**Kick-off: phasing head for segmented mirrors, with calibration bench and trolley**

Our field crews realign segmented telescope mirrors after segments are exchanged. They need an instrument that hangs over one hexagonal segment and measures the height step (piston), tip and tilt to all six neighbours in one stop. Between jobs it rests on its own bench, where its zero is checked. We will build two a year for our own use.

**Measuring**
- The gaps lie 625 mm from the segment's centre. Segments slope up to 15°.
- Piston: 0.2 mm each way, error under 300 nm.
- It squares itself to each neighbour over 0.8° each way in tip and tilt, in steps of 0.5 µrad or finer. A full sweep takes at most 10 s.
- The measured spot may wander 2 mm at most while squaring.
- No contact: nothing comes within 100 mm of the glass, and nothing may drop on it.

**Handling**
- The crane's carrier bears on three flat places, 120° apart on a 980 mm circle, and lifts by three hooks. It sets the head down within 10 mm.
- Head 180 kg at most; everything together 550 kg.
- Bench and head roll through a 2.0 m door into a lift 2.2 m deep, and stand under 1.4 m high.
- A 200 N knock from the side must not bend the structure.

**Site**
- Dome air, 0 to 20 °C. 230 V mains, 220 W.
- Emergency stops within reach around the head, and an automatic stop near obstacles. Both must also stop the crane.

We have a general workshop for machining, sheet metal, welding and assembly. Outside suppliers cover castings, mouldings, forgings, printed parts, springs, coatings, optics, circuit boards and catalogue components.

# The design

**What six edges ask for**

Each neighbour has its own attitude, so six sensors must square themselves independently. Piston is only measured, which leaves two driven axes per edge.

At 15° a sensing module of about 3.7 kg pulls sideways with 3.7 × 9.81 × sin 15° = 9.4 N. The drives therefore work against preload and friction more than weight.

**Turning about the spot on the glass**

One large hexapod under the whole head could square to only one neighbour at a time. A six-leg hexapod for each module would need 36 drives instead of 12.

A simple gimbal at the frame also loses. Its pivot would lie 692 mm above the mirror, and 0.8° would move the spot by 9.7 mm, most of the 12 mm beam.

Instead, three steep rods carry each module, and their lines meet on the mirror under the reference beam. The middle rod is 16 mm brass with a two-axis gimbal at each end, so it also holds yaw. The two stays are 12 mm brass with ball joints. Two level rods, one radial and one tangential, set tip and tilt.

Disc springs press each gimbal link flat on its fork with about 180 N. At 5 mm half width that bears 0.9 N m of yaw without play. Tolerances can lower this to 110 N and 0.55 N m, which the module's 9.4 N would reach only 58 mm off the rod.

**Two pushers a module**

The level rods act 440 mm above the mirror, so 0.8° needs 6.1 mm of travel. The pushers have 8 mm each way.

Piezo stacks move a fraction of a millimetre, so a screw it is: a 0.9° NEMA 17 stepper with an M6 × 0.5 screw shaft in a bronze pusher. At 1/16 step it moves 0.5 / 6,400 = 78 nm, or 0.18 µrad.

- **Needed:** up to 50 N for the spring that takes up thread play, about 10 N of weight, and friction. The rating is 80 N.
- **Available:** trimmed to 0.45 A the motor gives 0.135 N m. At 15 % screw efficiency that is 2π × 0.15 × 0.135 / 0.0005 = 254 N.
- **Holding:** the thread's lead angle is 1.6°, so it locks itself and needs no brake.

The motor's ball bearings take the thrust. A headed pin in the pusher's keyway stops rotation and forms both end stops. The pusher runs in a black-anodised aluminium guide.

**Reading piston without a scan**

A scanned path would need another precise slide and time for each reading. A fixed interferometer reads in one frame.

An 830 nm source, 20 nm wide, gives a fringe packet 0.83² / 0.02 / 2 = 17 µm of piston long. A double prism spreads delay across the beam. A five-band glass plate shifts the bands by 105 µm each, so they reach 2 × 105 + 51 = 261 µm either way.

The beams land 25 mm either side of the gap. The optics are bonded to a titanium baseplate, whose expansion is close to that of glass. Two of its three feet hang on 1 mm blades, because the aluminium housing grows more. A wedge on a clamped slide sets the zero once.

**One ceiling for all rods and drives**

A welded frame would have to be machined after welding to bring the rod seats and hanger faces true. I use one 55 mm 6061 plate, routed and pocketed to a 4 mm skin, with an opening for the electronics.

Each drive hanger has two dowels that rise into keyholes under the plate and slide 18 mm to their ends. Four M5 screws from above then hold it, and a drive changes as a unit.

Six bent sheet columns carry a 12 mm ring with six clearance sensors. The ring does not shield everything: the module noses stand about 11 mm outside it.

**Electronics above bare mirrors**

Supply, safety relay, computer, camera hub and light source sit in three lift-out units in a 644 mm drum. There is no fan. Air rises through a 0.5 mm mesh in the floor and leaves through slotted panels.

Live terminals stay in two closed boxes, so anything pushed through a slot meets 24 V at most. Each module has one drive board, fed by one trunk lead. Camera, fibre, lamp and sensor leads hang in slack loops, four of them tied to a stay. Over the mirror, mains and pendant leads come from above.

**A bench to land on**

Six flats lie at mirror height, one under each module. The head lands on three tapered dowels at uneven angles, so it fits one way round. The dowel's tip radius is 7.5 mm and the bush's mouth 21 mm, which catches an error of 13.5 mm.

Three long screws, worked from the deck, hold the head during moves. They stay in the drum when undone.

The bench lies on a welded steel cradle, on four captive rubber mounts, on a trolley of 80 mm square tube. Spread evenly, 550 kg puts 138 kg on each castor. If a dip in the floor unloads one wheel, the two next to it carry up to 275 kg each, which is 75 kg too much for a 200 kg castor. Each is therefore rated for 300 kg and has a polyurethane wheel.

**What two a year allows**

No tooling pays back. Flat pieces are laser-cut; housings, hangers and optical carriers are milled; rods and barrels are turned; sensor pods and drive boxes are printed in nylon. Mating patterns in the cradle and pedestal feet are drilled after welding, when distortion is over. Ball joints, motors, optics, cameras, rubber mounts and castors are bought.

**Building and reaching it**

1. Weld trolley, cradle and pedestal. Face and drill the cradle, then fit bench and flats.
2. Bond the optics, set each module's wedge over a flat with the lid off, then close its housing.
3. Raise modules into the frame, holding each stud by its hexagon socket while its nut is tightened.
4. Fit drives, columns, ring and drum.
5. Lower the head onto the bench, add the plug-in units and zero all modules.

**Check against the brief**

- **Six gaps at 625 mm, one stop:** met.
- **Piston range 0.2 mm:** met, 0.26 mm.
- **Piston error 300 nm:** to be tested.
- **Squaring 0.8°:** tip 1.04°, met. With tip centred, tilt is estimated at 0.91° one way and 1.21° the other; to be tested.
- **Spot wander 2 mm:** from those tilt figures, 440 × tan 1.21° − 8 = 1.3 mm; to be tested. Tip also shifts the spot and alters the tilt range, so both must first be worked out for tip and tilt together.
- **Step 0.5 µrad:** met as commanded, 0.18 µrad. Friction may coarsen the real step; to be tested.
- **Sweep 10 s:** met, 16 mm at 2 mm/s takes 8 s.
- **15° slope:** met for the drives. The spring's lowest 30 N still leaves about 20 N on the thread.
- **100 mm from glass:** met. The edge camera's lens is lowest, at 156 mm, and tilting takes under 2 mm.
- **Nothing drops:** locking nuts, thread lock and mesh are provided. Grease and dust are to be tested.
- **Carrier and landing:** met, with three pads on a 982 mm circle, three hoist rings and 13.5 mm of catch.
- **Mass:** head about 140 kg, whole about 480 kg (bench and pedestal 70, cradle 130, trolley 140); met by estimate.
- **Door, lift, height:** met. About 1.77 m wide with the cord, 1.99 m long with castors swung out, 1.22 m high.
- **200 N knock:** met for ring and columns, at most 97 MPa with a third of it on one column, against a yield of about 160 MPa. A knock on the side of a projecting module nose gives 200 N × 83 mm = 16.6 N m of yaw, far more than the gimbal springs bear. Forks, links and studs must be worked out for it, strengthened or shielded if they would bend, and then tested.
- **0 to 20 °C:** to be tested.
- **230 V, 220 W:** 7.2 A × 24 V = 173 W before supply losses; met only if the supply is at least 79 % efficient, which its order must specify.
- **Stops:** four buttons, the pendant and six sensors cut the motors and signal the crane; met. Three buttons would leave a gap of 160°, and someone in its middle, 1 m from the head's axis, would be 1.08 m from the nearest. The fourth splits it into 60° and 100°. The widest gap is then 120°, where a button is √(1² + 0.62² − 2 × 0.62 × cos 60°) = 0.87 m away, an arm's length and a slight lean; reach is met. The sensors look down, so the automatic stop is missed for obstacles at the side. Below the ring it isn't shown: the six stand 0.68 m apart, and whether they see what lies between them, in time for the crane to stop, has to be worked out. Before release, sensors that look outward, far enough for the crane to stop in time, must join the same stop circuit. The model doesn't have them: their range has to be worked out from the crane's speed and stopping distance, and their number and places from the angle that each one covers.

Two compromises remain. The bench and tall pedestal let the head rock against its flats, at an estimated 24 Hz; the effect on the zero check is to be tested. Resetting a module's zero wedge means opening its lid.

design.py (build123d, millimetres) builds the pieces and their assembly, and ends with product, the parts list, where each made piece names the folder of its shop programs. Its other words: bodies: what moves as one, the first standing still; joins: how the copies of a body hold; joints: a tree, each at 0 in the pose drawn; stops: copies that meet at the end of a range; loops: pins that close a linkage; couples: gears, screws, belts and cables; springs: their two ends; cables: drawn only; order: each copy with the way it comes from, and how far; show: about six seconds of the product at work; yearly: how many are made in a year; spec: the ratings, loads, sizes and flows of such a product; drives: what moves each axis; tools: tool points with their payload. Part 1 of 4:

FILE: design.py
"""Six-module phasing head for a segmented mirror, on its calibration bench and trolley."""
import math

from build123d import *


UP, DOWN, OUT, IN, FORE, BACK = (0, 0, 1), (0, 0, -1), (1, 0, 0), (-1, 0, 0), (0, 1, 0), (0, -1, 0)
STAND = (Align.CENTER, Align.CENTER, Align.MIN)
HANG = (Align.CENTER, Align.CENTER, Align.MAX)
PITCH = {2: 0.4, 3: 0.5, 4: 0.7, 5: 0.8, 6: 1.0, 8: 1.25, 10: 1.5, 12: 1.75}
CLEAR = {2: 2.4, 3: 3.4, 4: 4.5, 5: 5.5, 6: 6.6, 8: 9, 10: 11, 12: 13.5}
DRILL_POINT, LEAD_IN = 140, 0.5
PRESS = {4: 3.98}  # a reamed hole that grips an ISO 2338 m6 pin


def polar(radius, angle, z=0):
    return (radius * math.cos(math.radians(angle)), radius * math.sin(math.radians(angle)), z)


def grid(x, y, z=0, centre=(0, 0)):
    return [(centre[0] + i * x, centre[1] + j * y, z) for i in (-1, 1) for j in (-1, 1)]


def turned(point, angle):
    return tuple(Vector(point).rotate(Axis.Z, angle))


# Heights. A sector has x outward and y anticlockwise.
SECTOR_COUNT, SECTOR_ANGLE = 6, 60
FIRST_SECTOR = -90
TOP = 1200
STAR_DEPTH = 55
BENCH_TOP = 480
MIRROR_TOP = 497
GAP_RADIUS = 625
UNDER = TOP - STAR_DEPTH

# Module: its origin lies on the reference beam, at the underside of the housing
MODULE_X, MODULE_Y, MODULE_Z = 650, -175, 660
PIVOT = (MODULE_X, MODULE_Y, MIRROR_TOP)
LID_SIDE, FLOOR, SIDE, LID_THICK = -26, 20, 28, 3
INNER = -80
TOWER_IN, TOWER_OUT = -36, 31
FRONT = 58
NOSE = 83
SHOULDER = 178
TOWER_TOP = 290
NOSE_LOW, FRONT_TOP, NOSE_ROUND = 150, 125, 10
BODY_LOW = [(INNER, 0), (20, 0), (20, 26), (FRONT, 66)]
BODY_HIGH = [(TOWER_OUT, SHOULDER), (TOWER_OUT, TOWER_TOP), (TOWER_IN, TOWER_TOP), (TOWER_IN, SHOULDER), (INNER, SHOULDER)]
CEILING = 170
CAVITY = [(-72, 10), (12, 10), (12, 29), (50, 69), (50, 162), (23, 162), (23, 255), (-28, 255), (-28, CEILING), (-72, CEILING)]
LID_SCREWS = [(x, LID_SIDE, z) for x, z in ((-76, 14), (16, 14), (54, 112), (-76, 140), (-29, 262), (24, 262))]
BEAM_SPACING, CUBE, UPPER_ROW, LOWER_ROW = 50, 20, 148, 88  # optical layout
SOURCE_Z, PROBE_Z = 207, 242
BEAM_D = 12
# Source, double prism and step plate are one set. The source, 830 nm and 20 nm wide, makes a fringe packet 17 microns of piston long.
# The prism's glasses, N-SF57 and N-LASF41, have nearly one index (1.8215, 1.8202) but group indices 0.0197 apart. Joined at a slope of 24 in 20, they
# delay the packet by 23.6 microns for each mm across the beam, and bend the beam by only 1.6 mrad, which the fourth cube takes out again.
# The third cube leans the reference beam by 6 mrad, 0.4 mm at the camera, for fringes 0.14 mm apart. Together: 14 microns of piston a mm along a band.
# A step of N-SF10 (group index 1.7474) is 105 microns of piston. The bands read over 102, 136, 146, 136 and 102 microns, so that they overlap by 14
# or more and span 260 each way
PRISM_LENGTH, PRISM_MARK = 24, 1.5
BANDS, BAND_WIDTH, BAND_STEP = 5, 2, 0.28
# The compensation plate is a pair of wedges that together match the prism's delay: the step plate, and the path wedge on a slide. A mm of slide moves
# the zero by 67 microns of piston and turns no beam; its 270 each way take up the 190 by which glass, fences and aligned cubes can stray
STEP_PLATE_THICK, WEDGE_GAP, WEDGE_ANGLE, WEDGE_TRAVEL = 15.7, 1, 10, 4
WEDGE, SLIDE, SLIDE_SCREW_X = (24, 16, 12), (56, 10, 4), 20
TARGET_X, GAP_X = -BEAM_SPACING, -BEAM_SPACING / 2
BOND_LINE, CUBE_PLAY = 0.1, 0.3  # under and beside the two cubes over the target, which are aligned before their bond is cured
CUBES = [(x, y, z) for x, y in ((0, 0), (TARGET_X, -BOND_LINE)) for z in (UPPER_ROW, LOWER_ROW)]
WINDOWS = [(0, 0, 0), (TARGET_X, 0, 0)]
WINDOW_D, WINDOW_SEAT = 20, 3.5
FOOT_X, FOOT_Z = (-14, -60), (36, 236)
FOOT_PAD, BLADE = 8, 1  # half a foot's pad; thickness of its blade
FOOT_D, FOOT_HEIGHT, FOOT_SEAT = 11, 3, 2  # each foot stands in a bored seat of the housing
BASEPLATE_ROUND, BASEPLATE_RECESS = 3.2, 5
FENCE, FENCE_HEIGHT, FENCE_END = 3, 1, 4
STEP_PLATE_Z = UPPER_ROW - CUBE / 2 - FENCE - STEP_PLATE_THICK - BANDS // 2 * BAND_STEP
WEDGE_Z = STEP_PLATE_Z - WEDGE_GAP
SLIDE_PLACE = Plane((0, CUBE / 2, WEDGE_Z - WEDGE[2] + SLIDE[1] / 2), x_dir=OUT, z_dir=BACK).location
SLIDE_SCREWS, SLIDE_WASHER = [(x, 0, 0) for x in (-SLIDE_SCREW_X, SLIDE_SCREW_X)], (3.2, 7, 0.5)
OPTICS = [(x, z, CUBE_PLAY if x else 0) for x, _, z in CUBES + [(0, 0, SOURCE_Z)]]  # middle of each cube and of the fold prism, and its play
DUMP = (5, 16, 3)  # thickness, height and slope of a beam dump
DUMPS = [Pos(x, 0, z) * Rot(0, 0, angle) * Pos(CUBE / 2 + FENCE, 0, 0)  # at the three cube faces that spill light
         for x, z, angle in ((TARGET_X, UPPER_ROW, 180), (TARGET_X, LOWER_ROW, 180), (0, LOWER_ROW, 0))]
BASEPLATE_SCREWS = [(FOOT_X[i], CUBE / 2, FOOT_Z[j]) for i, j in ((0, 0), (1, 0), (0, 1))]
BLADED_FOOT = [(BLADE / 2, FOOT_PAD), (FOOT_PAD, FOOT_PAD), (FOOT_PAD, -FOOT_PAD), (-FOOT_PAD, -FOOT_PAD), (-FOOT_PAD, FOOT_PAD), (-BLADE / 2, FOOT_PAD)]
BASEPLATE = [(-30, 64), (-30, 28), (-4, 28), (18, 62), (18, 92), (30, 100), (30, 122), (18, 130), (18, 244), (10, 244),
             (10, FOOT_Z[1] + BLADE / 2), *[(FOOT_X[0] + b, FOOT_Z[1] + a) for a, b in BLADED_FOOT], (10, FOOT_Z[1] - BLADE / 2),
             (10, 221), (-22, 221), (-22, 159), (-68, 159), (-68, 64),
             (FOOT_X[1] - BLADE / 2, 64), *[(FOOT_X[1] - a, FOOT_Z[0] + b) for a, b in BLADED_FOOT], (FOOT_X[1] + BLADE / 2, 64)]
SENSOR_SCREWS = [(TARGET_X, y, SHOULDER) for y in (-11, 11)]
SENSOR_LEAD, SENSOR_SOCKET, SENSOR_PLUG = (INNER, 0, 163), 12, 24  # place, thread and length of the fringe camera's socket and plug
SIDE_HOLES = [(x, SIDE, z) for x, z in ((-44, 58), (-44, 72), (-10, 58), (-10, 72), (4, 91), (52, 168))]
NOSE_HOLES = [(NOSE, y, 156) for y in (-12, 12)]
PURGE_PORTS = [(2, SIDE, 151), (17, SIDE, 99), (18, SIDE, 232)]
PORT_PLATE = (24, 37, 2)
BARREL_X, BARREL_D, BARREL_LENGTH = 56, 46, 146
BARREL_THREAD, BARREL_SPIGOT = 30, 41
LENS_Z = 12
CAP_HEIGHT, CAP_SCREWS = 27, [(23.5, 0, 5), (0, 23.5, 5)]
C_MOUNT, C_MOUNT_PITCH = 25.4, 0.794  # C-mount, 1 inch x 32
CAMERA = 29
DATA_PLUG_Y, TRIGGER_PLUG_Y, PLUG_HEIGHT = -6, 8, 36
CAMERA_FACE = Plane((CAMERA / 2, 0, 0), x_dir=FORE, z_dir=OUT).location
CAMERA_PLATE = [(-5, 1), (5, 1), (11, 7), (11, CAMERA), (-11, CAMERA), (-11, 7)]
CAMERA_PLATE_THICK, CAMERA_PLATE_SCREWS = 3, [(x, 12, 0) for x in (-6.5, 6.5)]
FOLD_DEPTH = (FRONT - FRONT_TOP - BARREL_X + UPPER_ROW) / math.sqrt(2)
FOLD_OUT = polar(1, -45)[0], 0, polar(1, -45)[1]
FOLD = Plane(Vector(BARREL_X, 0, UPPER_ROW) + Vector(FOLD_OUT) * FOLD_DEPTH, x_dir=FORE, z_dir=FOLD_OUT)
FOLD_SCREWS, FOLD_MIRROR = [(-16, 0, 0), (16, 0, 0)], 3
COLLIMATOR_D, COLLIMATOR_LENGTH, COLLIMATOR_THREAD = 26, 62, 20
FOCUS_THREAD, FOCUS_PITCH, FOCUS_DEPTH = 10, 0.5, 12
FIBRE_COLLAR, FIBRE_PLUG = 8, 25
FIBRE_ANGLE = 3.7  # an 8 degree FC/APC ferrule that leans so sends its light along the axis
FIBRE_LINE = Pos(0, 0, FIBRE_COLLAR + 2) * Rot(0, FIBRE_ANGLE, 0)
FRONT_COVER, FRONT_COVER_SCREWS = (FRONT, 0, 92), grid(12, 8)
FOOT_COVER, FOOT_COVER_SCREWS, FOOT_PORT = (BODY_LOW[1][0], 0, 14), grid(12, 5), 6
SIDE_COVER = (20, SIDE, 64)
SIDE_COVER_SCREWS = [(-11, -12, 0), (11, 12, 0)]
EDGE_SCREWS = [(x, 0, 33) for x in (-19, 19)]
SPACER_THICK = 3
SHELF_LOW, SHELF_TOP = 4, 9
EDGE_CAMERA_Y = 29
LAMP_Y = 66
EDGE_CAMERA_SCREWS = [(-10, -10, 0), (10, 10, 0)]
LAMP_SCREWS = [(-17, 0, 0), (17, 0, 0)]
LAMP_BOARD = (68, 22)
LAMP_SOCKET = (0, 4)
BOARD_THICK = 1.6
RANGER_SCREWS, RANGER_THICK = [(INNER, 0, z) for z in (32, 78)], 25

# Rods. The three steep ones point at the pivot.
ROD_SEAT, RECESS, WASHER_THICK = TOP - 11, 6, 3
BALL_HEIGHT, BALL_NECK = 9, 14
JOINT_STUD = 16
ROD_TAP = 12
STAY_SPREAD = 143
STAY_ANGLES = (63, 125)
BRACKET_TOP, BRACKET_THICK, BRACKET_WEB = 130, 18, 7
STAY_TOPS = [(MODULE_X + x, MODULE_Y + y, z) for x, y, z in (polar(STAY_SPREAD, a, ROD_SEAT - BALL_HEIGHT) for a in STAY_ANGLES)]
STAY_SHARE = (MODULE_Z + BRACKET_TOP + BALL_HEIGHT - MIRROR_TOP) / (ROD_SEAT - BALL_HEIGHT - MIRROR_TOP)
STAY_FEET = [tuple(p + (t - p) * STAY_SHARE for p, t in zip(PIVOT, top)) for top in STAY_TOPS]
STAY_SEATS = [polar(STAY_SPREAD * STAY_SHARE, a, BRACKET_TOP) for a in STAY_ANGLES]
BRACKET_SCREWS = [(x, SIDE, BRACKET_TOP - BRACKET_THICK / 2) for x in (-18, 10)]
BRACKET_DOWELS, BRACKET_DOWEL_GRIP = [(x, SIDE, BRACKET_TOP - BRACKET_THICK / 2) for x in (-46, 38)], 6
BRACKET_SLOT = (5, 4.05, 7)  # the first dowel locates the bracket in a reamed hole; the second only levels it, in this slot
FORK_PIN, FORK_HEIGHT, FORK_D = 14, 20, 20
FORK_STUD, FORK_KEY, FORK_KEY_DEPTH = 18, 4.05, 5  # the stud's socket takes an ISO 2936 key of 4
LINK_PINS, LINK_WIDTH, LINK_BORE, LINK_END = 16, 10, 4.04, 5.5
# Four disc springs behind a thrust washer press each link flat on one ear of its fork with 180 N: 0.9 N m of yaw are borne without play. Stack, washer,
# link and slot each hold 0.05, so that the squeeze lies between 0.3 and 0.7 of the 0.8 that the discs can give: 110 to 240 N
FORK_EARS = (-LINK_WIDTH / 2, LINK_WIDTH / 2 + 0.2)
FORK_MOUTH, MOUTH_ANGLE = 0.7, 30  # the ear's ramp, which presses the thrust washer in
DISC_D, DISC_BORE, DISC_THICK, DISC_FREE = 8, 4.2, 0.4, 0.6  # DIN 2093 A 8
DISC_COUNT, DISC_SQUEEZE, THRUST_THICK, THRUST_CHAMFER = 4, 0.5, 2, 0.3
DISC_FLOOR = FORK_EARS[1] - THRUST_THICK - DISC_COUNT * DISC_FREE + DISC_SQUEEZE
DISC_SEAT, DISC_RECESS = DISC_D + 0.1, LINK_WIDTH / 2 - DISC_FLOOR  # unloaded, all four discs and 1.3 of the washer lie in the recess
GIMBAL = 2 * FORK_PIN + LINK_PINS
STRUT_FOOT = MODULE_Z + TOWER_TOP
STRUT_LENGTH = ROD_SEAT - STRUT_FOOT - 2 * GIMBAL
STAY_LENGTH = math.dist(STAY_TOPS[0], STAY_FEET[0]) - 2 * BALL_NECK

# Drives: z runs along the rod toward the module, y is up, the origin lies on the floor of the hanger's pocket
DRIVE_Z = 937
TIP_X = 380
TILT_Y = 118
STROKE = 8
LEAD = 0.5
DRIVE = {"Tip": Plane((TIP_X, MODULE_Y, DRIVE_Z), x_dir=FORE, z_dir=OUT), "Tilt": Plane((MODULE_X, TILT_Y, DRIVE_Z), x_dir=OUT, z_dir=BACK)}
ROD_ANCHOR = {"Tip": (TOWER_IN, 0, DRIVE_Z - MODULE_Z), "Tilt": (0, SIDE, DRIVE_Z - MODULE_Z)}
HANGER_WIDTH = 64
HANGER_LENGTH = UNDER - DRIVE_Z
HANGER_WALL, HANGER_BACK = 4, -35
HANGER_FRONT = {"Tip": 10, "Tilt": 26}
TILT_TOP_FRONT, TILT_LOW_BACK, TILT_KNEE = 46, -50, 48
HANGER_SCREWS = {"Tip": [(x, HANGER_LENGTH, z) for x in (-22, 22) for z in (-26, 1)],
                 "Tilt": [(x, HANGER_LENGTH, z) for x in (-22, 22) for z in (-24, 35)]}
HANGER_DOWELS = [(x, HANGER_LENGTH, -12) for x in (-14, 14)]
# A hanger's dowels are pressed in on the bench and stand 6 proud. They rise into the wide ends of two keyholes under the star and slide to their far
# ends, which stop and square the hanger; the narrower keyhole also guides it
KEYHOLE_WIDTHS, KEYHOLE_ENTRY, KEYHOLE_DEPTH, KEYHOLE_RUN = (4.05, 4.3), 7, 7, JOINT_STUD + 2
HANGER_ROOF = 22
DOWEL_GRIP, DOWEL_VENT = 12, 2
HANGER_TARGETS = [(HANGER_WIDTH / 2, 106, 15), (HANGER_WIDTH / 2, 24, 6)]
MOTOR_SIZE, MOTOR_LENGTH, MOTOR_PILOT = 42, 40, 22  # NEMA 17 face
MOTOR_SCREWS, MOTOR_CAP = grid(15.5, 15.5), 9
GUIDE_LENGTH, GUIDE_NOSE = 38, 28
NOSE_D = 28
GUIDE_BORE = 16
KEY_Z, VENT_Z = 9, -25
MOTOR_GRIP = 8
PUSHER_FRONT, PUSHER_STEP, PUSHER_REAR = 44, -4, -24
SCREW_TIP = -6
KEY_FLOOR, KEY_WIDTH = 5.5, 4.1
KEY_PIN, KEY_HEAD = (4, 6), (6, 1.5)  # diameter and length
KEY_HOLE, KEY_RECESS, KEY_SEAT = 4.02, 6.5, KEY_FLOOR + 0.3 + KEY_PIN[1]
NUT_DEPTH = SCREW_TIP - PUSHER_REAR + STROKE + 2
SPRING_D, SPRING_WIRE = 15, 1.4
SPRING_FITTED = GUIDE_LENGTH - 2 + PUSHER_STEP
FLAG_THICK = 0.3
SWITCH_Y = 33
SWITCH_TIP = PUSHER_FRONT - STROKE - 0.5
SWITCH_LENGTH = 88
PUSHER_BALL = PUSHER_FRONT + FLAG_THICK + BALL_HEIGHT
ROD_LENGTH = {"Tip": MODULE_X + TOWER_IN - TIP_X - PUSHER_BALL - BALL_HEIGHT - 2 * BALL_NECK,
              "Tilt": TILT_Y - MODULE_Y - SIDE - PUSHER_BALL - BALL_HEIGHT - 2 * BALL_NECK}
BOX, BOX_WALL, BOX_BOSS = (70, 154, 34), 2, 6
BOX_PLANE = Plane((TIP_X - 12, MODULE_Y - HANGER_WIDTH / 2, 1038), x_dir=OUT, z_dir=BACK)
DRIVE_BOARD = (62, 128)
BOARD_SCREWS = grid(17, 59)
BOX_LID_SCREWS = [(-28, -70.5, BOX[2]), (28, 70.5, BOX[2])]
BOX_SLOT = (22, 9)
TONGUE = (8, 2.5)  # length and thickness of the tongue under each slot, to which its leads are tied
SLOT_Z = BOX[2] - BOX_SLOT[1] + 3
SLOTS = {name: Pos(x * BOX[0] / 2, y, SLOT_Z) * Rot(0, 0, angle)  # x points out of the box
         for name, (x, y, angle) in {"upper": (1, 48, 0), "lower": (1, -50, 0), "end": (0, -BOX[1] / 2, -90), "trunk": (-1, 57, 180)}.items()}
SOCKET_HEIGHT = 7
SOCKET_PLACES = {"trunk": (0, 57), "tip motor": (-5, -57), "tilt motor": (21, 49), "tip switch": (7.5, -57), "tilt switch": (8, 47),
                 "distance": (14, 40), "lamp": (3, 39), "probe": (18, -44), "pod": (18, -51)}
CLIP_RISE, CLIP_HEIGHT = 9, 1070
TIE_PLACES = (100, 290)

# Star frame
STAR_FLAT = 475
OPENING = 342
LEDGE, LEDGE_TOP = 325, 1156
STAR_ROUND = 11
STAR_SKIN = 4  # over the pockets
STAR_ARM = [(STAR_FLAT, -207), (668, -207), (746, -27), (537, -27), (537, 62), (683, 62), (683, (STAR_FLAT - 683 / 2) / math.sin(math.radians(60)))]
STAR_POCKETS = [
    [(482, -200), (620, -200), (620, -80), (482, -80)],
    [(626, -146), (686, -146), (692, -34), (626, -34)],
    [(326, -137), (476, -137), (476, -74), (545, -74), (545, -37), (348, -37)],
    [(398, -143), (469, -143), (469, -256), (398, -216)],
    [(345, 68), (612, 68), (612, 187), (484, 261), (461, 231), (495, 144), (425, 116), (389, 204), (312, 166)]]
SPINE_POCKETS = [[(x, -31), (530, -31), (530, 56), (x, 56)] for x in (350, 457)]  # plain sector, sector with a hoist ring
EYE_POCKET = (411, 12)
EYE_POCKET_SIZE = (78, 75)
EYE_DEPTH = 14
EYE_AT = (403, 12)
ROD_HOLES = [((MODULE_X, MODULE_Y), 50, 44, 8)] + [(top[:2], 32, 30, 6) for top in STAY_TOPS]  # place, recess, pocket underneath, stud
HANGER_COUNTERBORE, HANGER_BORE = 9.5, 25  # depth
SPARE_HOLES = grid(34, 9, centre=(367, -236))  # M4, beside each tip hanger's screws
PAD_AT = (491, 14, TOP)
PAD = (80, 162, 5)
PAD_STUDS = [(2, -26, 0), (2, 24, 0)]
ARM_END = Vector(STAR_ARM[2]) - Vector(STAR_ARM[1])
TIP_TARGETS = [((STAR_ARM[5][0], 90, 1168), OUT), (tuple(Vector(*STAR_ARM[1], 1160) + ARM_END * 0.48), tuple(ARM_END.cross(Vector(UP)).normalized()))]
DECK_SCREWS = [polar(333, a) for a in range(0, 360, SECTOR_ANGLE)]
STUD_LEAD_IN = 1
FLANK_Z, FLANK_WALL = 1170, 7
STOP_WALL, STOP_BAY = 4, (56, 24)  # a bay behind each stop button thins the wall to what IEC 60947-5-1 devices clamp, 1 to 6
SWITCH_HOLE, PORT_THREAD = 22.3, 20  # IEC 60947-5-1 panel hole; M20 x 1.5, EN 60423
STOPS = [(2, (STAR_FLAT, -390), OUT)] + [(k, (575, STAR_ARM[0][1]), BACK) for k in (0, 3, 5)]  # sector, place and side
PORTS = [(4, (STAR_FLAT, y), OUT) for y in (-410, -360)]  # mains inlet and pendant socket

# Columns, guard ring and pods, on their own radial line
COLUMN_ANGLE, COLUMN_WIDTH, COLUMN_THICK = 22, 80, 5
COLUMN_BEND, COLUMN_RIB = 8, 42
RIB_END = 22
RING_TOP, RING_THICK, RING_OUT = 685, 12, 747
RING_IN, RING_START = 711, -4
COLUMN_PATH = [(448, UNDER - COLUMN_THICK / 2), (503, UNDER - COLUMN_THICK / 2), (558, RING_TOP + COLUMN_THICK / 2),
               (620, RING_TOP + COLUMN_THICK / 2)]
COLUMN_TOP_SCREWS = grid(8, 26, UNDER, (466, 0))
COLUMN_FOOT_SCREWS = grid(9, 26, RING_TOP, (598, 0))
LOBE = [(565, -45), (622, -45), (622, -112), (700, -152), (720, -152), (720, 152), (700, 152), (622, 112), (622, 45), (565, 45)]
SPLICE = (32, 72, 6)
SPLICE_SCREWS = [polar((RING_IN + RING_OUT) / 2, a) for a in (-1.4, 1.4)]
POD_X = 654
POD = (56, 150, 28)
POD_LIFT = 8
POD_PLATE = (26, 166, 39)
POD_SHEET, POD_BEND = 3, 4
POD_WINDOW = (36, 110)
POD_FOOT_SCREWS = [(-19, y, 0) for y in (-66, 66)]
POD_SCREWS = [(0, y, 24) for y in (-64, 64)]
POD_SENSOR_SCREWS, POD_SENSOR_FLANGE = [(28, y, 28) for y in (-26, 26)], 3.5
POD_LEAD = (20, POD[1] / 2, 18)
POD_FRONT_SCREWS = [(POD[0], y, 25) for y in (-46, 46)]
POD_SLOT, POD_SLOT_Y = (22, 12, 1.2), -26

# Drum and plug-in units
RACK_ANGLE = -60
DRUM_R, DRUM_WALL, DRUM_FOOT = 322, 2, 765
DRUM_FLOOR = 8
DECK_THICK = 6
DECK_OPENING = (446, 452)
DECK_TOP = LEDGE_TOP + DECK_THICK
DRUM_HEIGHT = LEDGE_TOP - DRUM_FOOT - DRUM_FLOOR
GROMMET_ANGLE, GROMMET_Z, GROMMET_HOLE = -36, 1105, 40
LANES = {"tilt camera": (6, 5, 4), "fringe camera": (0, 5, 4), "edge camera": (-6, 5, 4),  # side, height and size of each lead in a grommet
         "trigger": (0, 11, 3), "fibre": (5, -4, 3), "trunk": (-7, -4, 5.5), "stop": (0, -12, 6)}
LANE_BEND = 36  # the fibre needs a radius of 30
DOCKS = [polar(285, a) for a in (20, 155, 255)]  # uneven, so that the head sits only one way round
DOCK_BORE, DOCK_PLAY, DOCK_MOUTH, DOCK_SPIGOT = 36, 0.5, 3, 46
DOCK_HEIGHT, DOCK_LAND, DOCK_TIP, DOCK_STUD, DOCK_TAP = 64, 14, 15, 25, 20
DRUM_SCREW_D, DRUM_SCREW_LENGTH, DRUM_SCREW_STUD = 16, 330, 26
DRUM_SCREW_KEY = 8.1  # takes an ISO 2936 key of 8
AIR_INLET, AIR_SLOTS = (260, 10), range(0, 181, 30)
FILTER, FILTER_Y, FILTER_FRAME = (290, 220, 3), 90, 11
FILTER_SCREWS = grid((FILTER[0] - FILTER_FRAME) / 2, (FILTER[1] - FILTER_FRAME) / 2, centre=(0, FILTER_Y))
GLAND_THREAD, GLAND_HOLE, GLAND_LENGTH, MAINS_LEAD = 16, 16.3, 25, 8  # M16 x 1.5, EN 60423
GLAND_ANGLE, GLAND_Z = 192, 1125
MAINS_BOX, MAINS_BOX_WALL, MAINS_BOX_AT = (110, 50, 50), 2.5, (35, -272)
MAINS_BOX_SCREWS = [(-48, -18, 0), (48, 18, 0)]
MAINS_IN, MAINS_OUT, EARTH_OUT = (-MAINS_BOX[0] / 2, 10, -14), (36, -6, -MAINS_BOX[2]), (-26, -10, -MAINS_BOX[2])  # its cord grips
CORD_GRIP, FUSE_HEIGHT = 14, 34
INLET_THREAD, INLET_PITCH, INLET_REAR, CONNECTOR_END = 22.2, 1.6, 14, 72  # 7/8-16 UN
EARTH_POINTS = [(-215, y, 0) for y in range(-120, 1, 30)]  # cord, supply and the three chassis
LUG_LENGTH, LUG_THICK = 17, 0.8
RACK_Y = (-152, 0, 152)
PANEL = (470, 149, 3)
PANEL_SCREWS = [(-229, 0, 0), (229, 0, 0)]
SWITCH_X = {"Power panel": 112, "Source panel": -77, "Computer panel": None}
SWITCH_BOX, SWITCH_BOX_WALL = (70, 70, 52), 2
SWITCH_BOX_SCREWS = [(-28, -28, 0), (28, 28, 0)]
SWITCH_IN, SWITCH_OUT, SUPPLY_LEAD = (-SWITCH_BOX[0] / 2, 9, -33), (-SWITCH_BOX[0] / 2, -9, -33), 6.5  # its cord grips
SUPPLY_GRIP = (80, 0)
VENT_FIELD = (188, 62)
VENT_PITCH, VENT_WIDTH = 18, 5.5
HANDLE_X, HANDLE_SPAN, HANDLE_HEIGHT = 213, 94, 27
CHASSIS = (388, 136, 170)
CHASSIS_SHEET, CHASSIS_LIP = 2, 221
UNIT_X = (-75, 115)
UNIT_SCREW = 42
CHASSIS_EARTH = (20, -50, -CHASSIS[2])
CHASSIS_GLAND = (52, 49, -CHASSIS[2])
UNITS = {
    "Power supply": (215, 115, 50),
    "Safety relay": (90, 100, 100),
    "Light source": (200, 110, 60),
    "Fibre splitter": (100, 100, 20),
    "Computer": (190, 120, 60),
    "Camera hub": (140, 110, 45),
}

# Bench, pedestal and trolley
BENCH_R, BENCH_HOLE, BENCH_THICK = 833, 300, 8
RIM_IN, RIM_OUT, RIM_THICK = 792, 845, 8
RIM_SCREWS = [polar(820, 22.5 * k) for k in range(16)]
RIB_SCREWS = (420, 775)
BENCH_PORT = polar(440, -91, BENCH_THICK)
FIXTURE_AT = (GAP_RADIUS, -155, BENCH_TOP)
FIXTURE = (200, 150, 16)
FIXTURE_PLATE = (210, 372, 4)
FIXTURE_SHIFT = 106
FIXTURE_SCREWS = grid(89, 64)
FIXTURE_PLATE_SCREWS = grid(92, 90, FIXTURE_PLATE[2], (0, 192))
HOLDER_HOLES = [((88, 24, 0), 8), ((-89, 19, 0), 4), ((-89, 39, 0), 4), ((-89, -40, 0), 4)]
MIRROR, MIRROR_ROUND = (140, 124, 10), 8  # one flat under both beams and the distance sensor: the modules' zero
MIRROR_SHIFT, MIRROR_PLAY, MIRROR_BEVEL = -10, 0.5, 2
GAP_BAR = (12, 148, 2)
GAP_BAR_SCREWS = [(0, y, 0) for y in (-70, 70)]
PEDESTAL_R, PEDESTAL_WALL, PEDESTAL_PLATE = 335, 5, 8
ARCHES = [(0, 76, 244), (135, 31, 150), (225, 31, 150)]  # middle, half angle and height
PEDESTAL_ANGLE = -15
PEDESTAL_HEIGHT = DRUM_FOOT - BENCH_TOP - 2 * PEDESTAL_PLATE
PEDESTAL_SCREWS = [polar(366, a) for a in (-12, 12)]
FOOT_BOLTS = [(r, 0, 0) for r in (352, 374)]  # through the bench into a rib's flange
TUBE, TUBE_WALL, TUBE_ROUND = 80, 3, 6
TROLLEY_TOP = 230
OUTER_Y = 900
INNER_Y = 665
CROSS_X = 830
TIE_X = 430
TUBES = {"Side tube": 2 * CROSS_X + TUBE, "End tube": 2 * OUTER_Y - TUBE, "Inner tube": 2 * CROSS_X - TUBE, "Tie tube": OUTER_Y - INNER_Y - TUBE}
PLATE = 12
CORNER_PLATE = (300, 240)
CORNER_AT = (710, 748)
CORNER_BOLTS = grid(122, 80) + [(0, -80, 0)]
MOUNT_X = 710
MOUNT_D, MOUNT_HEIGHT = 130, 30
MOUNT_BASE_TAP, MOUNT_TAP = 15, 18
MOUNT_SCREWS = [polar(48, a) for a in range(0, 360, 90)]
JACKS = [(x, -46, 0) for x in (114, -114)]  # the one that lies clear of the end tube takes a jack screw, to level the bench
MOUNT_BOLTS = [(0, -36, 0), (0, 36, 0)]
CASTOR_X = 690
WHEEL_D = 100
TRAIL = 35
CASTOR_STEM, CASTOR_RACE = 25, 7
CRADLE_Z = TROLLEY_TOP + 2 * PLATE + MOUNT_HEIGHT
MOUNT_R = MOUNT_X * math.sqrt(2)
CRADLE_PLATE, CRADLE_SHEET = 600, 8
KEEL = (960, 70)
ARM_WIDTH, ARM_THICK, ARM_EYE = 110, 15, 1038
# The bench lies on a flange on each rib and two pads on each hoop. They are welded on 12 thick, and only then faced to one plane, drilled and tapped,
# from the cradle's axis: they are wide enough for a weldment that strays by 3
LAND, FLANGE_SPAN, FLANGE_WIDTH, HOOP_PAD = 8, (335, 800), 40, 30
TAP_ROOM = 16  # under each thread, in the rib or the hoop
RIB_HEIGHT = BENCH_TOP - BENCH_THICK - LAND - CRADLE_Z - ARM_THICK
HOOP, HOOP_R, HOOP_STRAIGHT = 50, 700, 100  # square tube from rib to rib, under the mirrors
HOOP_BEND = HOOP_R - PLATE / 2 - HOOP_STRAIGHT
HOOP_SCREWS = [(HOOP_R - HOOP_BEND + x, HOOP_R - HOOP_BEND + y, HOOP / 2) for x, y, _ in (polar(HOOP_BEND, a) for a in (25, 65))]
CASTOR_HEIGHT = TROLLEY_TOP - TUBE - PLATE


def seats(points, out=UP, lift=0):
    """A place at each point, with its z along the face's outward normal."""
    return [Plane(Vector(p) + Vector(out) * lift, z_dir=out).location for p in points]


def moved(place, points):
    return [tuple((place * Pos(*p)).position) for p in points]


def at_z(points, z):
    return [(p[0], p[1], z) for p in points]


def bore(points, out, d, depth):
    with Locations(*seats(points, out)):
        Cylinder(d / 2, depth, align=HANG, mode=Mode.SUBTRACT)


def lead_in(points, out, d, size=LEAD_IN):
    with Locations(*seats(points, out)):
        Cone(d / 2, d / 2 + size, size, align=HANG, mode=Mode.SUBTRACT)


def drilled(points, out, d, depth, point=DRILL_POINT):
    """Blind holes that end in the drill's point."""
    bore(points, out, d, depth)
    with Locations(*seats(points, out, -depth)):
        Cone(0, d / 2, d / 2 / math.tan(math.radians(point / 2)), align=HANG, mode=Mode.SUBTRACT)


def tapped(points, out, d, depth, pitch=None):
    """Blind threads, with the tap drill three pitches deeper."""
    pitch = pitch or PITCH[d]
    bore(points, out, d, depth)
    drilled(points, out, d - pitch, depth + 3 * pitch)


def countersunk(points, d, depth):
    bore(points, UP, CLEAR[d], depth)
    with Locations(*points):
        Cone(CLEAR[d] / 2, 1.12 * d, 1.12 * d - CLEAR[d] / 2, align=HANG, mode=Mode.SUBTRACT)


def outline(points, radius=0, plane=Plane.XY):
    with BuildSketch(plane) as sketch:
        area = sum(a[0] * b[1] - a[1] * b[0] for a, b in zip(points, points[1:] + points[:1]))
        Polygon(*[p[:2] for p in (points if area > 0 else points[::-1])], align=None)
        if radius:
            fillet(sketch.vertices(), radius)
    return sketch.sketch


def spun(points):
    """Revolves a (radius, z) profile about z."""
    revolve(outline(points, plane=Plane.XZ), Axis.Z)


def folded(path, thick, radius, plane=Plane.XZ):
    """The section of sheet that is bent along a middle line, with this inside radius."""
    ways = [(Vector(b) - Vector(a)).normalized() for a, b in zip(path, path[1:])]
    lefts = [Vector(-w.Y, w.X) for w in ways]
    mitres = [lefts[0], *((a + b) / (1 + a.dot(b)) for a, b in zip(lefts, lefts[1:])), lefts[-1]]
    right, left = ([Vector(p) + m * (s * thick / 2) for p, m in zip(path, mitres)] for s in (-1, 1))
    with BuildSketch(plane) as sketch:
        Polygon(*right, *left[::-1], align=None)
        for k, (a, b) in enumerate(zip(ways, ways[1:]), 1):
            inside, outside = (left[k], right[k]) if a.cross(b).Z > 0 else (right[k], left[k])
            fillet(sketch.vertices().sort_by_distance(inside)[0], radius)
            fillet(sketch.vertices().sort_by_distance(outside)[0], radius + thick)
    return sketch.sketch


def plate(length, width, thick, radius, centre=(0, 0), z=0, mode=Mode.ADD):
    with BuildSketch(Plane.XY.offset(z)) as sketch:
        with Locations(centre):
            RectangleRounded(length, width, radius)
    extrude(sketch.sketch, thick, mode=mode)


def hexagon(across, z0, z1, mode=Mode.ADD):
    with BuildSketch(Plane.XY.offset(z0)) as sketch:
        RegularPolygon(across / 2, 6, major_radius=False)
    extrude(sketch.sketch, z1 - z0, mode=mode)


def rod(d, z0, z1, mode=Mode.ADD):
    with Locations((0, 0, z0)):
        Cylinder(d / 2, z1 - z0, align=STAND, mode=mode)


def block(x0, x1, y0, y1, z0, z1, mode=Mode.ADD):
    with Locations((x0, y0, z0)):
        Box(x1 - x0, y1 - y0, z1 - z0, align=Align.MIN, mode=mode)


def stud(d, pitch, length, z=0):
    """Profile points of a threaded end under a shoulder at z: chamfer, thread and relief."""
    root, relief = round(d / 2 - 0.7 * pitch, 1), 2 * pitch
    return [(root, z - length), (d / 2, z - length + d / 2 - root), (d / 2, z - relief), (root, z - relief), (root, z)]


# ---- Head structure

STAR_SEAM = [(0, 0, 0), (340, -212, 0), (394, -220, 0), (800, -440, 0)]  # bounds the third that is repeated, through solid metal
STAR_HANGER_SCREWS = [p for name, plane in DRIVE.items() for p in moved(plane.location, HANGER_SCREWS[name])]
STAR_DOWELS = [p for plane in DRIVE.values() for p in moved(plane.location, HANGER_DOWELS)]
KEYHOLES = [(*moved(plane.location, [(x, y, z - KEYHOLE_RUN), (x, y, z + 2 - width / 2)]), width)  # entry, middle of the far end, width
            for plane in DRIVE.values() for (x, y, z), width in zip(HANGER_DOWELS, KEYHOLE_WIDTHS)]
STAR_COLUMN_SCREWS = [turned(p, COLUMN_ANGLE) for p in COLUMN_TOP_SCREWS]


def round_star(points):
    """Points of one sector, in every sector."""
    return [turned(p, SECTOR_ANGLE * k) for k in range(SECTOR_COUNT) for p in points]


def on_flanks(fittings, lift=0):
    """A place on the star's side for each fitting, with its z outward."""
    return [Rot(0, 0, SECTOR_ANGLE * k) * Plane((*point, FLANK_Z + lift), x_dir=UP, z_dir=out).location for k, point, out in fittings]


def stop_bays():
    """The corners, in plan, of the bay behind each stop button."""
    width, depth = STOP_BAY
    corners = [(0, side * width / 2, -STOP_WALL - inward) for side, inward in ((-1, 0), (1, 0), (1, depth), (-1, depth))]
    return [at_z(moved(place, corners), 0) for place in on_flanks(STOPS)]


def star_third():
    """Two sectors, from notch to notch; the second has the hoist ring and the pad."""
    def pair(points):
        return [turned(p, SECTOR_ANGLE * k) for k in (0, 1) for p in points]

    second = Plane.XY.rotated((0, 0, SECTOR_ANGLE))
    with BuildPart() as part:
        extrude(outline(round_star(STAR_ARM), STAR_ROUND), STAR_DEPTH)
        extrude(outline(STAR_SEAM + [polar(1500, 30)] + [turned(p, 2 * SECTOR_ANGLE) for p in STAR_SEAM[:0:-1]]), STAR_DEPTH, mode=Mode.INTERSECT)
        rod(2 * LEDGE, 0, STAR_DEPTH, Mode.SUBTRACT)
        rod(2 * OPENING, LEDGE_TOP - UNDER, STAR_DEPTH, Mode.SUBTRACT)
        plan = [outline(pocket, STAR_ROUND, plane).face() for plane, spine in zip((Plane.XY, second), SPINE_POCKETS)
                for pocket in STAR_POCKETS + [spine]]
        extrude(plan, STAR_DEPTH - STAR_SKIN, dir=UP, mode=Mode.SUBTRACT)
        with BuildSketch(second.offset(STAR_DEPTH)):
            with Locations(EYE_POCKET):
                RectangleRounded(*EYE_POCKET_SIZE, STAR_ROUND)
        extrude(amount=-EYE_DEPTH, mode=Mode.SUBTRACT)
        for place, recess, pocket, size in ROD_HOLES:
            bore(pair([(*place, STAR_DEPTH)]), UP, recess, RECESS)
            bore(pair([(*place, 0)]), DOWN, pocket, ROD_SEAT - UNDER)
            bore(pair([(*place, STAR_DEPTH)]), UP, CLEAR[size], STAR_DEPTH)
            lead_in(pair([(*place, ROD_SEAT - UNDER)]), DOWN, CLEAR[size], STUD_LEAD_IN)
        bore(pair(at_z(STAR_HANGER_SCREWS, STAR_DEPTH)), UP, CLEAR[5], STAR_DEPTH)
        bore(pair(at_z(STAR_HANGER_SCREWS, STAR_DEPTH)), UP, HANGER_COUNTERBORE, HANGER_BORE)
        with BuildSketch():
            for entry, end, width in KEYHOLES:
                for a, b in zip(pair(at_z([entry], 0)), pair(at_z([end], 0))):
                    SlotCenterPoint((Vector(a) + Vector(b)) / 2, b, width)
                    with Locations(a):
                        Circle(KEYHOLE_ENTRY / 2)
        extrude(amount=KEYHOLE_DEPTH, mode=Mode.SUBTRACT)
        bore(pair(at_z(STAR_COLUMN_SCREWS, 0)), DOWN, 6, 14)
        bore(pair(at_z(STAR_COLUMN_SCREWS, 0)), DOWN, 6 - PITCH[6], STAR_DEPTH)
        bore(pair(DECK_SCREWS[:1]), DOWN, 5, LEDGE_TOP - UNDER)
        bore(moved(second.location * Pos(*PAD_AT[:2], STAR_DEPTH), PAD_STUDS), UP, CLEAR[5], STAR_SKIN)
        tapped(moved(second.location, [(*EYE_AT, STAR_DEPTH - EYE_DEPTH)]), UP, 10, 20)
        for angle in (0, SECTOR_ANGLE):
            for (x, y, z), out in TIP_TARGETS:
                tapped([turned((x, y, z - UNDER), angle)], turned(out, angle), 5, 10)
    return part.part


def make_star_frame():
    third = star_third()
    with BuildPart() as part:
        with PolarLocations(0, 3):
            add(third)
        extrude([outline(bay, STAR_ROUND).face() for bay in stop_bays()], STAR_DEPTH - STAR_SKIN, dir=UP, mode=Mode.SUBTRACT)
        tapped(round_star(at_z(SPARE_HOLES, STAR_DEPTH)), UP, 4, 8)
        for fittings, d in ((STOPS, SWITCH_HOLE), (PORTS, PORT_THREAD)):
            with Locations(*on_flanks(fittings, -UNDER)):
                Cylinder(d / 2, FLANK_WALL + 1, align=HANG, mode=Mode.SUBTRACT)
    return part.part


def make_pad():
    with BuildPart() as part:
        plate(*PAD, 2)
        bore(PAD_STUDS, DOWN, 5, PAD[2])
    return part.part


def rod_washer(recess, size):
    with BuildPart() as part:
        rod(recess - 1, 0, WASHER_THICK)
        bore([(0, 0, 0)], DOWN, CLEAR[size], WASHER_THICK)
    return part.part


def make_strut_washer():
    return rod_washer(ROD_HOLES[0][1], 8)


def make_stay_washer():
    return rod_washer(ROD_HOLES[1][1], 6)


def make_column():
    path = [(x, z - RING_TOP) for x, z in COLUMN_PATH]
    high, low = (Vector(x, 0, z) for x, z in path[1:3])
    way, edge = (high - low).normalized(), -COLUMN_WIDTH / 2
    bend = COLUMN_BEND + COLUMN_THICK / 2
    with BuildPart() as part:
        extrude(folded(path, COLUMN_THICK, COLUMN_BEND), COLUMN_WIDTH / 2, both=True)
        across = Plane(low + way * RIB_END, x_dir=Vector(FORE).cross(way), z_dir=way)
        rib = folded([(0, edge + 5), (0, edge - bend), (COLUMN_RIB, edge - bend)], COLUMN_THICK, COLUMN_BEND, across)
        extrude(rib, (high - low).length - 2 * RIB_END, dir=way)
        bore(at_z(COLUMN_TOP_SCREWS, UNDER - RING_TOP), UP, CLEAR[6], COLUMN_THICK)
        bore(at_z(COLUMN_FOOT_SCREWS, 0), DOWN, CLEAR[6], COLUMN_THICK)
    return part.part


def make_target_nest():
    with BuildPart() as part:
        plate(30, 42, 3, 2)
        rod(24, 3, 7)
        with Locations((0, 0, 9)):
            Sphere(6.35, mode=Mode.SUBTRACT)
    return part.part


def ring_sector(inner, outer, start, angle, thick):
    revolve(outline([(inner, 0), (outer, 0), (outer, thick), (inner, thick)],
                    plane=Plane(origin=(0, 0, 0), x_dir=polar(1, start), z_dir=polar(1, start - 90))), Axis.Z, angle)


def make_ring_segment():
    with BuildPart() as part:
        ring_sector(RING_IN, RING_OUT, RING_START + 0.02, 2 * SECTOR_ANGLE - 0.04, RING_THICK)
        for angle in (COLUMN_ANGLE, COLUMN_ANGLE + SECTOR_ANGLE):
            line = Plane.XY.rotated((0, 0, angle))
            extrude(outline(LOBE, 8, line), RING_THICK)
            with BuildSketch(line):
                with Locations((POD_X + POD[0] / 2, 0)):
                    RectangleRounded(*POD_WINDOW, 16)
            extrude(amount=RING_THICK, mode=Mode.SUBTRACT)
            bore([turned(p, angle) for p in at_z(COLUMN_FOOT_SCREWS, 0)], DOWN, 6, RING_THICK)
            bore([turned(p, angle) for p in moved(Pos(POD_X, 0, 0), POD_FOOT_SCREWS)], DOWN, 4, RING_THICK)
        bore([turned(SPLICE_SCREWS[1], RING_START), turned(SPLICE_SCREWS[0], RING_START + 2 * SECTOR_ANGLE)], DOWN, 5, RING_THICK)
    return part.part


def make_ring_splice():
    with BuildPart() as part:
        plate(*SPLICE, 3, ((RING_IN + RING_OUT) / 2, 0))
        countersunk(at_z(SPLICE_SCREWS, SPLICE[2]), 5, SPLICE[2])
    return part.part


POD_PATH = [(-POD_PLATE[0], POD_SHEET / 2), (-POD_SHEET / 2, POD_SHEET / 2), (-POD_SHEET / 2, POD_PLATE[2])]


def make_pod_bracket():
    with BuildPart() as part:
        extrude(folded(POD_PATH, POD_SHEET, POD_BEND), POD_PLATE[1] / 2, both=True)
        bore(POD_FOOT_SCREWS, DOWN, CLEAR[4], POD_SHEET)
        bore(POD_SCREWS, OUT, CLEAR[3], POD_SHEET)
    return part.part


def make_pod():
    depth, half, top, wall = POD[0], POD[1] / 2, POD_LIFT + POD[2], 2.5

    def plan(inset):
        return [(inset, inset - half), (depth - 18, inset - half), (depth - inset, 20 - half), (depth - inset, half - 20), (depth - 18, half - inset),
                (inset, half - inset)]

    with BuildPart() as part:
        extrude(outline(plan(0), 6, Plane.XY.offset(POD_LIFT)), POD[2])
        fillet(part.faces().sort_by(Axis.Z)[-1].edges(), 2.5)
        extrude(outline(plan(wall), 4, Plane.XY.offset(POD_LIFT)), POD[2] - wall, mode=Mode.SUBTRACT)
        for x, y, z in POD_SCREWS:  # bosses
            block(1, 13, y - 4.5, y + 4.5, z - 4.5, top - 2)
        for x, y, z in POD_FRONT_SCREWS:  # bosses
            block(x - 12, x - 1, y - 4.5, y + 4.5, z - 4.5, top - 2)
        with Locations(*POD_SENSOR_SCREWS):
            Cylinder(4, top - 1 - POD_SENSOR_SCREWS[0][2], align=STAND)
        bore(POD_SCREWS, IN, 2.3, 11)
        bore(POD_FRONT_SCREWS, OUT, 2.3, 10.5)
        with BuildSketch(Plane((depth, POD_SLOT_Y, 22), x_dir=FORE, z_dir=OUT)):
            RectangleRounded(*POD_SLOT[:2], 2)
        extrude(amount=-POD_SLOT[2], mode=Mode.SUBTRACT)
        bore(POD_SENSOR_SCREWS, DOWN, 2.3, 6.5)
        bore([(depth, y, 22) for y in (-7, 7)], OUT, 7, wall)
        bore([POD_LEAD], FORE, 6, wall)
    return part.part


def make_clearance_sensor():
    z = POD_SENSOR_SCREWS[0][2]
    with BuildPart() as part:
        plate(26, 64, -POD_SENSOR_FLANGE, 4, (POD_SENSOR_SCREWS[0][0], 0), z)
        plate(26, 38, -17, 4, (POD_SENSOR_SCREWS[0][0], 0), z)
        bore(POD_SENSOR_SCREWS, UP, 3.2, POD_SENSOR_FLANGE)
    return part.part


# ---- Rods and gimbals

def tapped_rod(d, length, size, depth):
    with BuildPart() as part:
        rod(d, 0, length)
        chamfer(part.edges().filter_by(GeomType.CIRCLE), 0.5)
        tapped([(0, 0, 0)], DOWN, size, depth)
        tapped([(0, 0, length)], UP, size, depth)
    return part.part


def make_strut():
    return tapped_rod(16, STRUT_LENGTH, 8, FORK_STUD + 2)


def make_stay():
    return tapped_rod(12, STAY_LENGTH, 4, ROD_TAP)


def make_tip_rod():
    return tapped_rod(7, ROD_LENGTH["Tip"], 4, ROD_TAP)


def make_tilt_rod():
    return tapped_rod(7, ROD_LENGTH["Tilt"], 4, ROD_TAP)


FORK_PROFILE = [(0, -FORK_STUD), *stud(8, PITCH[8], FORK_STUD), (15.5, 0), (16, 0.5), (16, 4.5), (15.5, 5), (FORK_D / 2, 5),
                (FORK_D / 2, FORK_HEIGHT - 1), (FORK_D / 2 - 1, FORK_HEIGHT), (0, FORK_HEIGHT)]
FORK_PILOT = (FORK_KEY + 0.05, FORK_KEY_DEPTH + 2)
MOUTH_DEPTH = FORK_MOUTH / math.tan(math.radians(MOUTH_ANGLE))

def make_gimbal_fork():  # slot, pin hole and the socket by which the stud is held against its nut
    left, right = FORK_EARS
    mouth = [(left, FORK_HEIGHT - MOUTH_DEPTH), (right, FORK_HEIGHT - MOUTH_DEPTH), (right + FORK_MOUTH, FORK_HEIGHT), (left - FORK_MOUTH, FORK_HEIGHT)]
    with BuildPart() as part:
        spun(FORK_PROFILE)
        block(-FORK_D, FORK_D, left, right, 7, FORK_HEIGHT, Mode.SUBTRACT)
        extrude(outline(mouth, plane=Plane.YZ), FORK_D, both=True, mode=Mode.SUBTRACT)
        for x in (-18.5, 13.5):  # spanner flats, 27 across
            block(x, x + 5, -16, 16, 0, 5, Mode.SUBTRACT)
        bore([(0, FORK_D / 2, FORK_PIN)], FORE, PRESS[4], FORK_D)
        drilled([(0, 0, -FORK_STUD)], DOWN, *FORK_PILOT)
        hexagon(FORK_KEY, -FORK_STUD, FORK_KEY_DEPTH - FORK_STUD, Mode.SUBTRACT)
    return part.part


def make_gimbal_link():
    half = LINK_WIDTH / 2
    with BuildPart() as part:
        block(-half, half, -half, half, -LINK_END, LINK_PINS + LINK_END)
        for point, out in (((0, half, 0), FORE), ((half, 0, LINK_PINS), OUT)):
            bore([point], out, LINK_BORE, LINK_WIDTH)
            bore([point], out, DISC_SEAT, DISC_RECESS)
    return part.part


def make_gimbal_spring():  # two pairs of discs, each bore to bore, at their free height: the thrust washer presses them by 0.5
    inner, outer, cone, pair = DISC_BORE / 2, DISC_D / 2, DISC_FREE - DISC_THICK, 2 * DISC_FREE
    lower = [(inner, pair - cone), (inner, cone), (outer, 0), (outer, DISC_THICK), (inner + 0.3, DISC_FREE), (outer, pair - DISC_THICK)]
    with BuildPart() as part:
        spun([(outer - 0.3, pair)] + lower + [(r, 2 * pair - z) for r, z in lower[::-1]])
    return part.part


THRUST_PROFILE = [(DISC_BORE / 2, 0), (DISC_D / 2, 0), (DISC_D / 2, THRUST_THICK - THRUST_CHAMFER), (DISC_D / 2 - THRUST_CHAMFER, THRUST_THICK),
                  (DISC_BORE / 2, THRUST_THICK)]


def make_thrust_washer():  # it slides in the link's recess, and keeps the fork's ear off the discs while the link goes in
    with BuildPart() as part:
        spun(THRUST_PROFILE)
    return part.part


def make_joint_socket():
    with BuildPart() as part:
        rod(6, -JOINT_STUD, 0)
        chamfer(part.edges().sort_by(Axis.Z)[0], 0.6)
        hexagon(3.05, -JOINT_STUD, 4 - JOINT_STUD, Mode.SUBTRACT)  # an ISO 2936 key of 3 holds the stud against its nut
        hexagon(17, 0, 5)
        rod(16, 5, BALL_HEIGHT + 3)
        with Locations((0, 0, BALL_HEIGHT)):
            Sphere(5.02, mode=Mode.SUBTRACT)
    return part.part


def make_joint_ball():
    with BuildPart() as part:
        Sphere(5)
        rod(5, 0, 10)
        hexagon(10, 9, BALL_NECK)
        rod(4, BALL_NECK, BALL_NECK + 10)
    return part.part


# ---- Drives

def hanger_body(name, side):
    """A round-ended arm with this side view (z, y), hollowed from behind for the guide and the motor."""
    half, front = HANGER_WIDTH / 2, HANGER_FRONT[name]
    extrude(outline(side, plane=Plane((0, 0, 0), x_dir=UP, z_dir=IN)), half, both=True)
    with BuildSketch() as ends:
        Rectangle(HANGER_WIDTH + 2, half + 1, align=(Align.CENTER, Align.MAX))
        Circle(half, mode=Mode.SUBTRACT)
    extrude(ends.sketch, 60, both=True, mode=Mode.SUBTRACT)
    with BuildSketch() as pocket:
        Rectangle(HANGER_WIDTH - 2 * HANGER_WALL, HANGER_LENGTH - HANGER_ROOF, align=(Align.CENTER, Align.MIN))
        fillet(pocket.vertices().group_by(Axis.Y)[-1], 9)
        Circle(half - HANGER_WALL)
    extrude(pocket.sketch, -60, mode=Mode.SUBTRACT)
    bore([(0, 0, front)], UP, NOSE_D, front)
    lead_in([(0, 0, 0)], DOWN, NOSE_D)
    bore(at_z(MOTOR_SCREWS, front), UP, CLEAR[3], front)
    bore(at_z(MOTOR_SCREWS, front), UP, 6, front - MOTOR_GRIP)
    bore([(0, SWITCH_Y, front)], UP, 8, front)
    tapped(HANGER_SCREWS[name], FORE, 5, 13)
    drilled(HANGER_DOWELS, FORE, PRESS[4], DOWEL_GRIP, 118)
    lead_in(HANGER_DOWELS, FORE, PRESS[4])
    bore(HANGER_DOWELS, FORE, DOWEL_VENT, HANGER_ROOF)


def make_tip_hanger():
    low, front = -HANGER_WIDTH / 2, HANGER_FRONT["Tip"]
    box_screws = moved(DRIVE["Tip"].location.inverse() * BOX_PLANE.location, BOARD_SCREWS)
    with BuildPart() as part:
        hanger_body("Tip", [(HANGER_BACK, low), (front, low), (front, HANGER_LENGTH), (HANGER_BACK, HANGER_LENGTH)])
        bore([p for p in box_screws if p[2] < 0], IN, 3, HANGER_WALL)
        tapped([p for p in box_screws if p[2] > 0], IN, 3, 7)
    return part.part


def make_tilt_hanger():
    low, front = -HANGER_WIDTH / 2, HANGER_FRONT["Tilt"]
    with BuildPart() as part:
        hanger_body("Tilt", [(TILT_LOW_BACK, low), (front, low), (front, TILT_KNEE), (TILT_TOP_FRONT, HANGER_LENGTH), (HANGER_BACK, HANGER_LENGTH),
                             (TILT_LOW_BACK, TILT_KNEE)])
        plate(HANGER_WIDTH - 2 * HANGER_WALL, 64, 18, 9, (0, HANGER_LENGTH - 54), mode=Mode.SUBTRACT)
        tapped(HANGER_TARGETS, OUT, 5, 10)
    return part.part


def make_guide():  # its bore guides the pusher; its back has the NEMA 17 pilot and holes
    with BuildPart() as part:
        plate(MOTOR_SIZE, MOTOR_SIZE, -GUIDE_LENGTH, 6)
        rod(NOSE_D - 0.06, 0, GUIDE_NOSE)
        chamfer(part.edges().sort_by(Axis.Z)[-1], LEAD_IN)
        rod(GUIDE_BORE, -GUIDE_LENGTH, GUIDE_NOSE, Mode.SUBTRACT)
        lead_in([(0, 0, GUIDE_NOSE)], UP, GUIDE_BORE)
        bore([(0, 0, -GUIDE_LENGTH)], DOWN, MOTOR_PILOT + 0.1, 2.5)
        lead_in([(0, 0, -GUIDE_LENGTH)], DOWN, MOTOR_PILOT + 0.1)
        bore(MOTOR_SCREWS, UP, CLEAR[3], GUIDE_LENGTH)
        bore([(0, NOSE_D / 2, KEY_Z)], FORE, KEY_HOLE, NOSE_D / 2)
        bore([(0, NOSE_D / 2, KEY_Z)], FORE, KEY_RECESS, NOSE_D / 2 - KEY_SEAT)
        bore([(0, MOTOR_SIZE / 2, VENT_Z)], FORE, 2, MOTOR_SIZE / 2)  # vents the room behind the pusher
    return part.part


def make_key_pin():  # it slips in until its head seats; the hanger's bore keeps it there
    (d, length), (head, height) = KEY_PIN, KEY_HEAD
    with BuildPart() as part:
        spun([(0, -length), (d / 2 - 0.3, -length), (d / 2, 0.3 - length), (d / 2, 0), (head / 2, 0), (head / 2, height), (0, height)])
    return part.part


PUSHER_R = GUIDE_BORE / 2 - 0.025
PUSHER_PROFILE = [(0, PUSHER_REAR), (5, PUSHER_REAR), (5.5, PUSHER_REAR + 0.5), (5.5, PUSHER_STEP), (PUSHER_R - 0.3, PUSHER_STEP),
                  (PUSHER_R, PUSHER_STEP + 0.3), (PUSHER_R, PUSHER_FRONT - 0.5), (PUSHER_R - 0.5, PUSHER_FRONT), (0, PUSHER_FRONT)]


def make_pusher():
    with BuildPart() as part:
        spun(PUSHER_PROFILE)
        tapped([(0, 0, PUSHER_FRONT)], UP, 6, JOINT_STUD + 1)
        tapped([(0, 0, PUSHER_REAR)], DOWN, 6, NUT_DEPTH, LEAD)
        with BuildSketch(Plane((0, KEY_FLOOR, KEY_Z), x_dir=UP, z_dir=FORE)):  # its ends are the hard stops
            SlotOverall(2 * STROKE + 4, KEY_WIDTH)
        extrude(amount=3, mode=Mode.SUBTRACT)
    return part.part


def make_preload_spring():
    with BuildPart() as part:
        rod(SPRING_D, 0, SPRING_FITTED)
        rod(SPRING_D - 2 * SPRING_WIRE, 0, SPRING_FITTED, Mode.SUBTRACT)
    return part.part


def make_flag():  # a thin leaf: on a finger between it and the home switch it gives way at 20 N
    with BuildPart() as part:
        with BuildSketch():
            with Locations((0, SWITCH_Y / 2)):
                SlotCenterToCenter(SWITCH_Y, 15, rotation=90)
            Circle(CLEAR[6] / 2, mode=Mode.SUBTRACT)
        extrude(amount=FLAG_THICK)
    return part.part


def make_motor():
    with BuildPart() as part:
        block(-MOTOR_SIZE / 2, MOTOR_SIZE / 2, -MOTOR_SIZE / 2, MOTOR_SIZE / 2, -MOTOR_LENGTH, 0)
        chamfer(part.edges().filter_by(Axis.Z), 4.5)
        with BuildSketch(Plane.XY.offset(-MOTOR_CAP)):  # the laminations lie a little inside the two end caps
            Rectangle(MOTOR_SIZE, MOTOR_SIZE)
            RectangleRounded(MOTOR_SIZE - 1, MOTOR_SIZE - 1, 9, mode=Mode.SUBTRACT)
        extrude(amount=2 * MOTOR_CAP - MOTOR_LENGTH, mode=Mode.SUBTRACT)
        bore(at_z(MOTOR_SCREWS, -MOTOR_LENGTH), DOWN, 6.5, 2.5)
        with Locations(*at_z(MOTOR_SCREWS, 2.5 - MOTOR_LENGTH)):  # the heads of its tie screws
            Cylinder(2.75, 2, align=HANG)
        rod(MOTOR_PILOT, 0, 2)
        block(-MOTOR_SIZE / 2 - 6, -MOTOR_SIZE / 2, -8, 8, -MOTOR_LENGTH, MOTOR_CAP - MOTOR_LENGTH)
        bore([(0, 0, 2)], UP, 6.04, MOTOR_LENGTH - 2)
        bore(MOTOR_SCREWS, UP, 3, 5)
    return part.part


def make_lead_screw():
    with BuildPart() as part:
        rod(6, 4.02 - MOTOR_LENGTH, GUIDE_LENGTH + SCREW_TIP)
        chamfer(part.edges().sort_by(Axis.Z)[-1], 0.4)
    return part.part


def make_home_switch():
    with BuildPart() as part:
        spun([(0, 0), (3.6, 0), (4, -0.4), (4, -60), (5.5, -60), (5.5, -78), (3, -SWITCH_LENGTH), (0, -SWITCH_LENGTH)])
    return part.part


def make_drive_box():
    length, width, height = BOX
    with BuildPart() as part:
        plate(length, width, height, 5)
        plate(length - 2 * BOX_WALL, width - 2 * BOX_WALL, height, 3, z=BOX_WALL, mode=Mode.SUBTRACT)
        with Locations(*BOARD_SCREWS):
            Cylinder(3.5, BOX_BOSS, align=STAND)
        with Locations(*BOX_LID_SCREWS):
            Cylinder(5, height, align=HANG)
        bore(BOARD_SCREWS, DOWN, CLEAR[3], BOX_BOSS)
        bore(BOX_LID_SCREWS, UP, 2.3, 10)
        half, sill = BOX_SLOT[0] / 2, height - BOX_SLOT[1] - SLOT_Z
        with Locations(*SLOTS.values()):  # cable ways, each with a T-shaped tongue
            block(-3, 1, -half, half, sill, height - SLOT_Z, Mode.SUBTRACT)
            block(-1, TONGUE[0], -half, half, sill - TONGUE[1], sill)
            block(TONGUE[0] - 2.5, TONGUE[0], -half - 2, half + 2, sill - TONGUE[1], sill)
    return part.part


def make_box_lid():
    with BuildPart() as part:
        plate(BOX[0], BOX[1], BOX_WALL, 5)
        bore(at_z(BOX_LID_SCREWS, 0), DOWN, CLEAR[3], BOX_WALL)
        for y in range(-20, 21, 10):  # vents over the stepper drivers
            plate(44, 4, BOX_WALL, 1.9, (0, y - 20), mode=Mode.SUBTRACT)
    return part.part
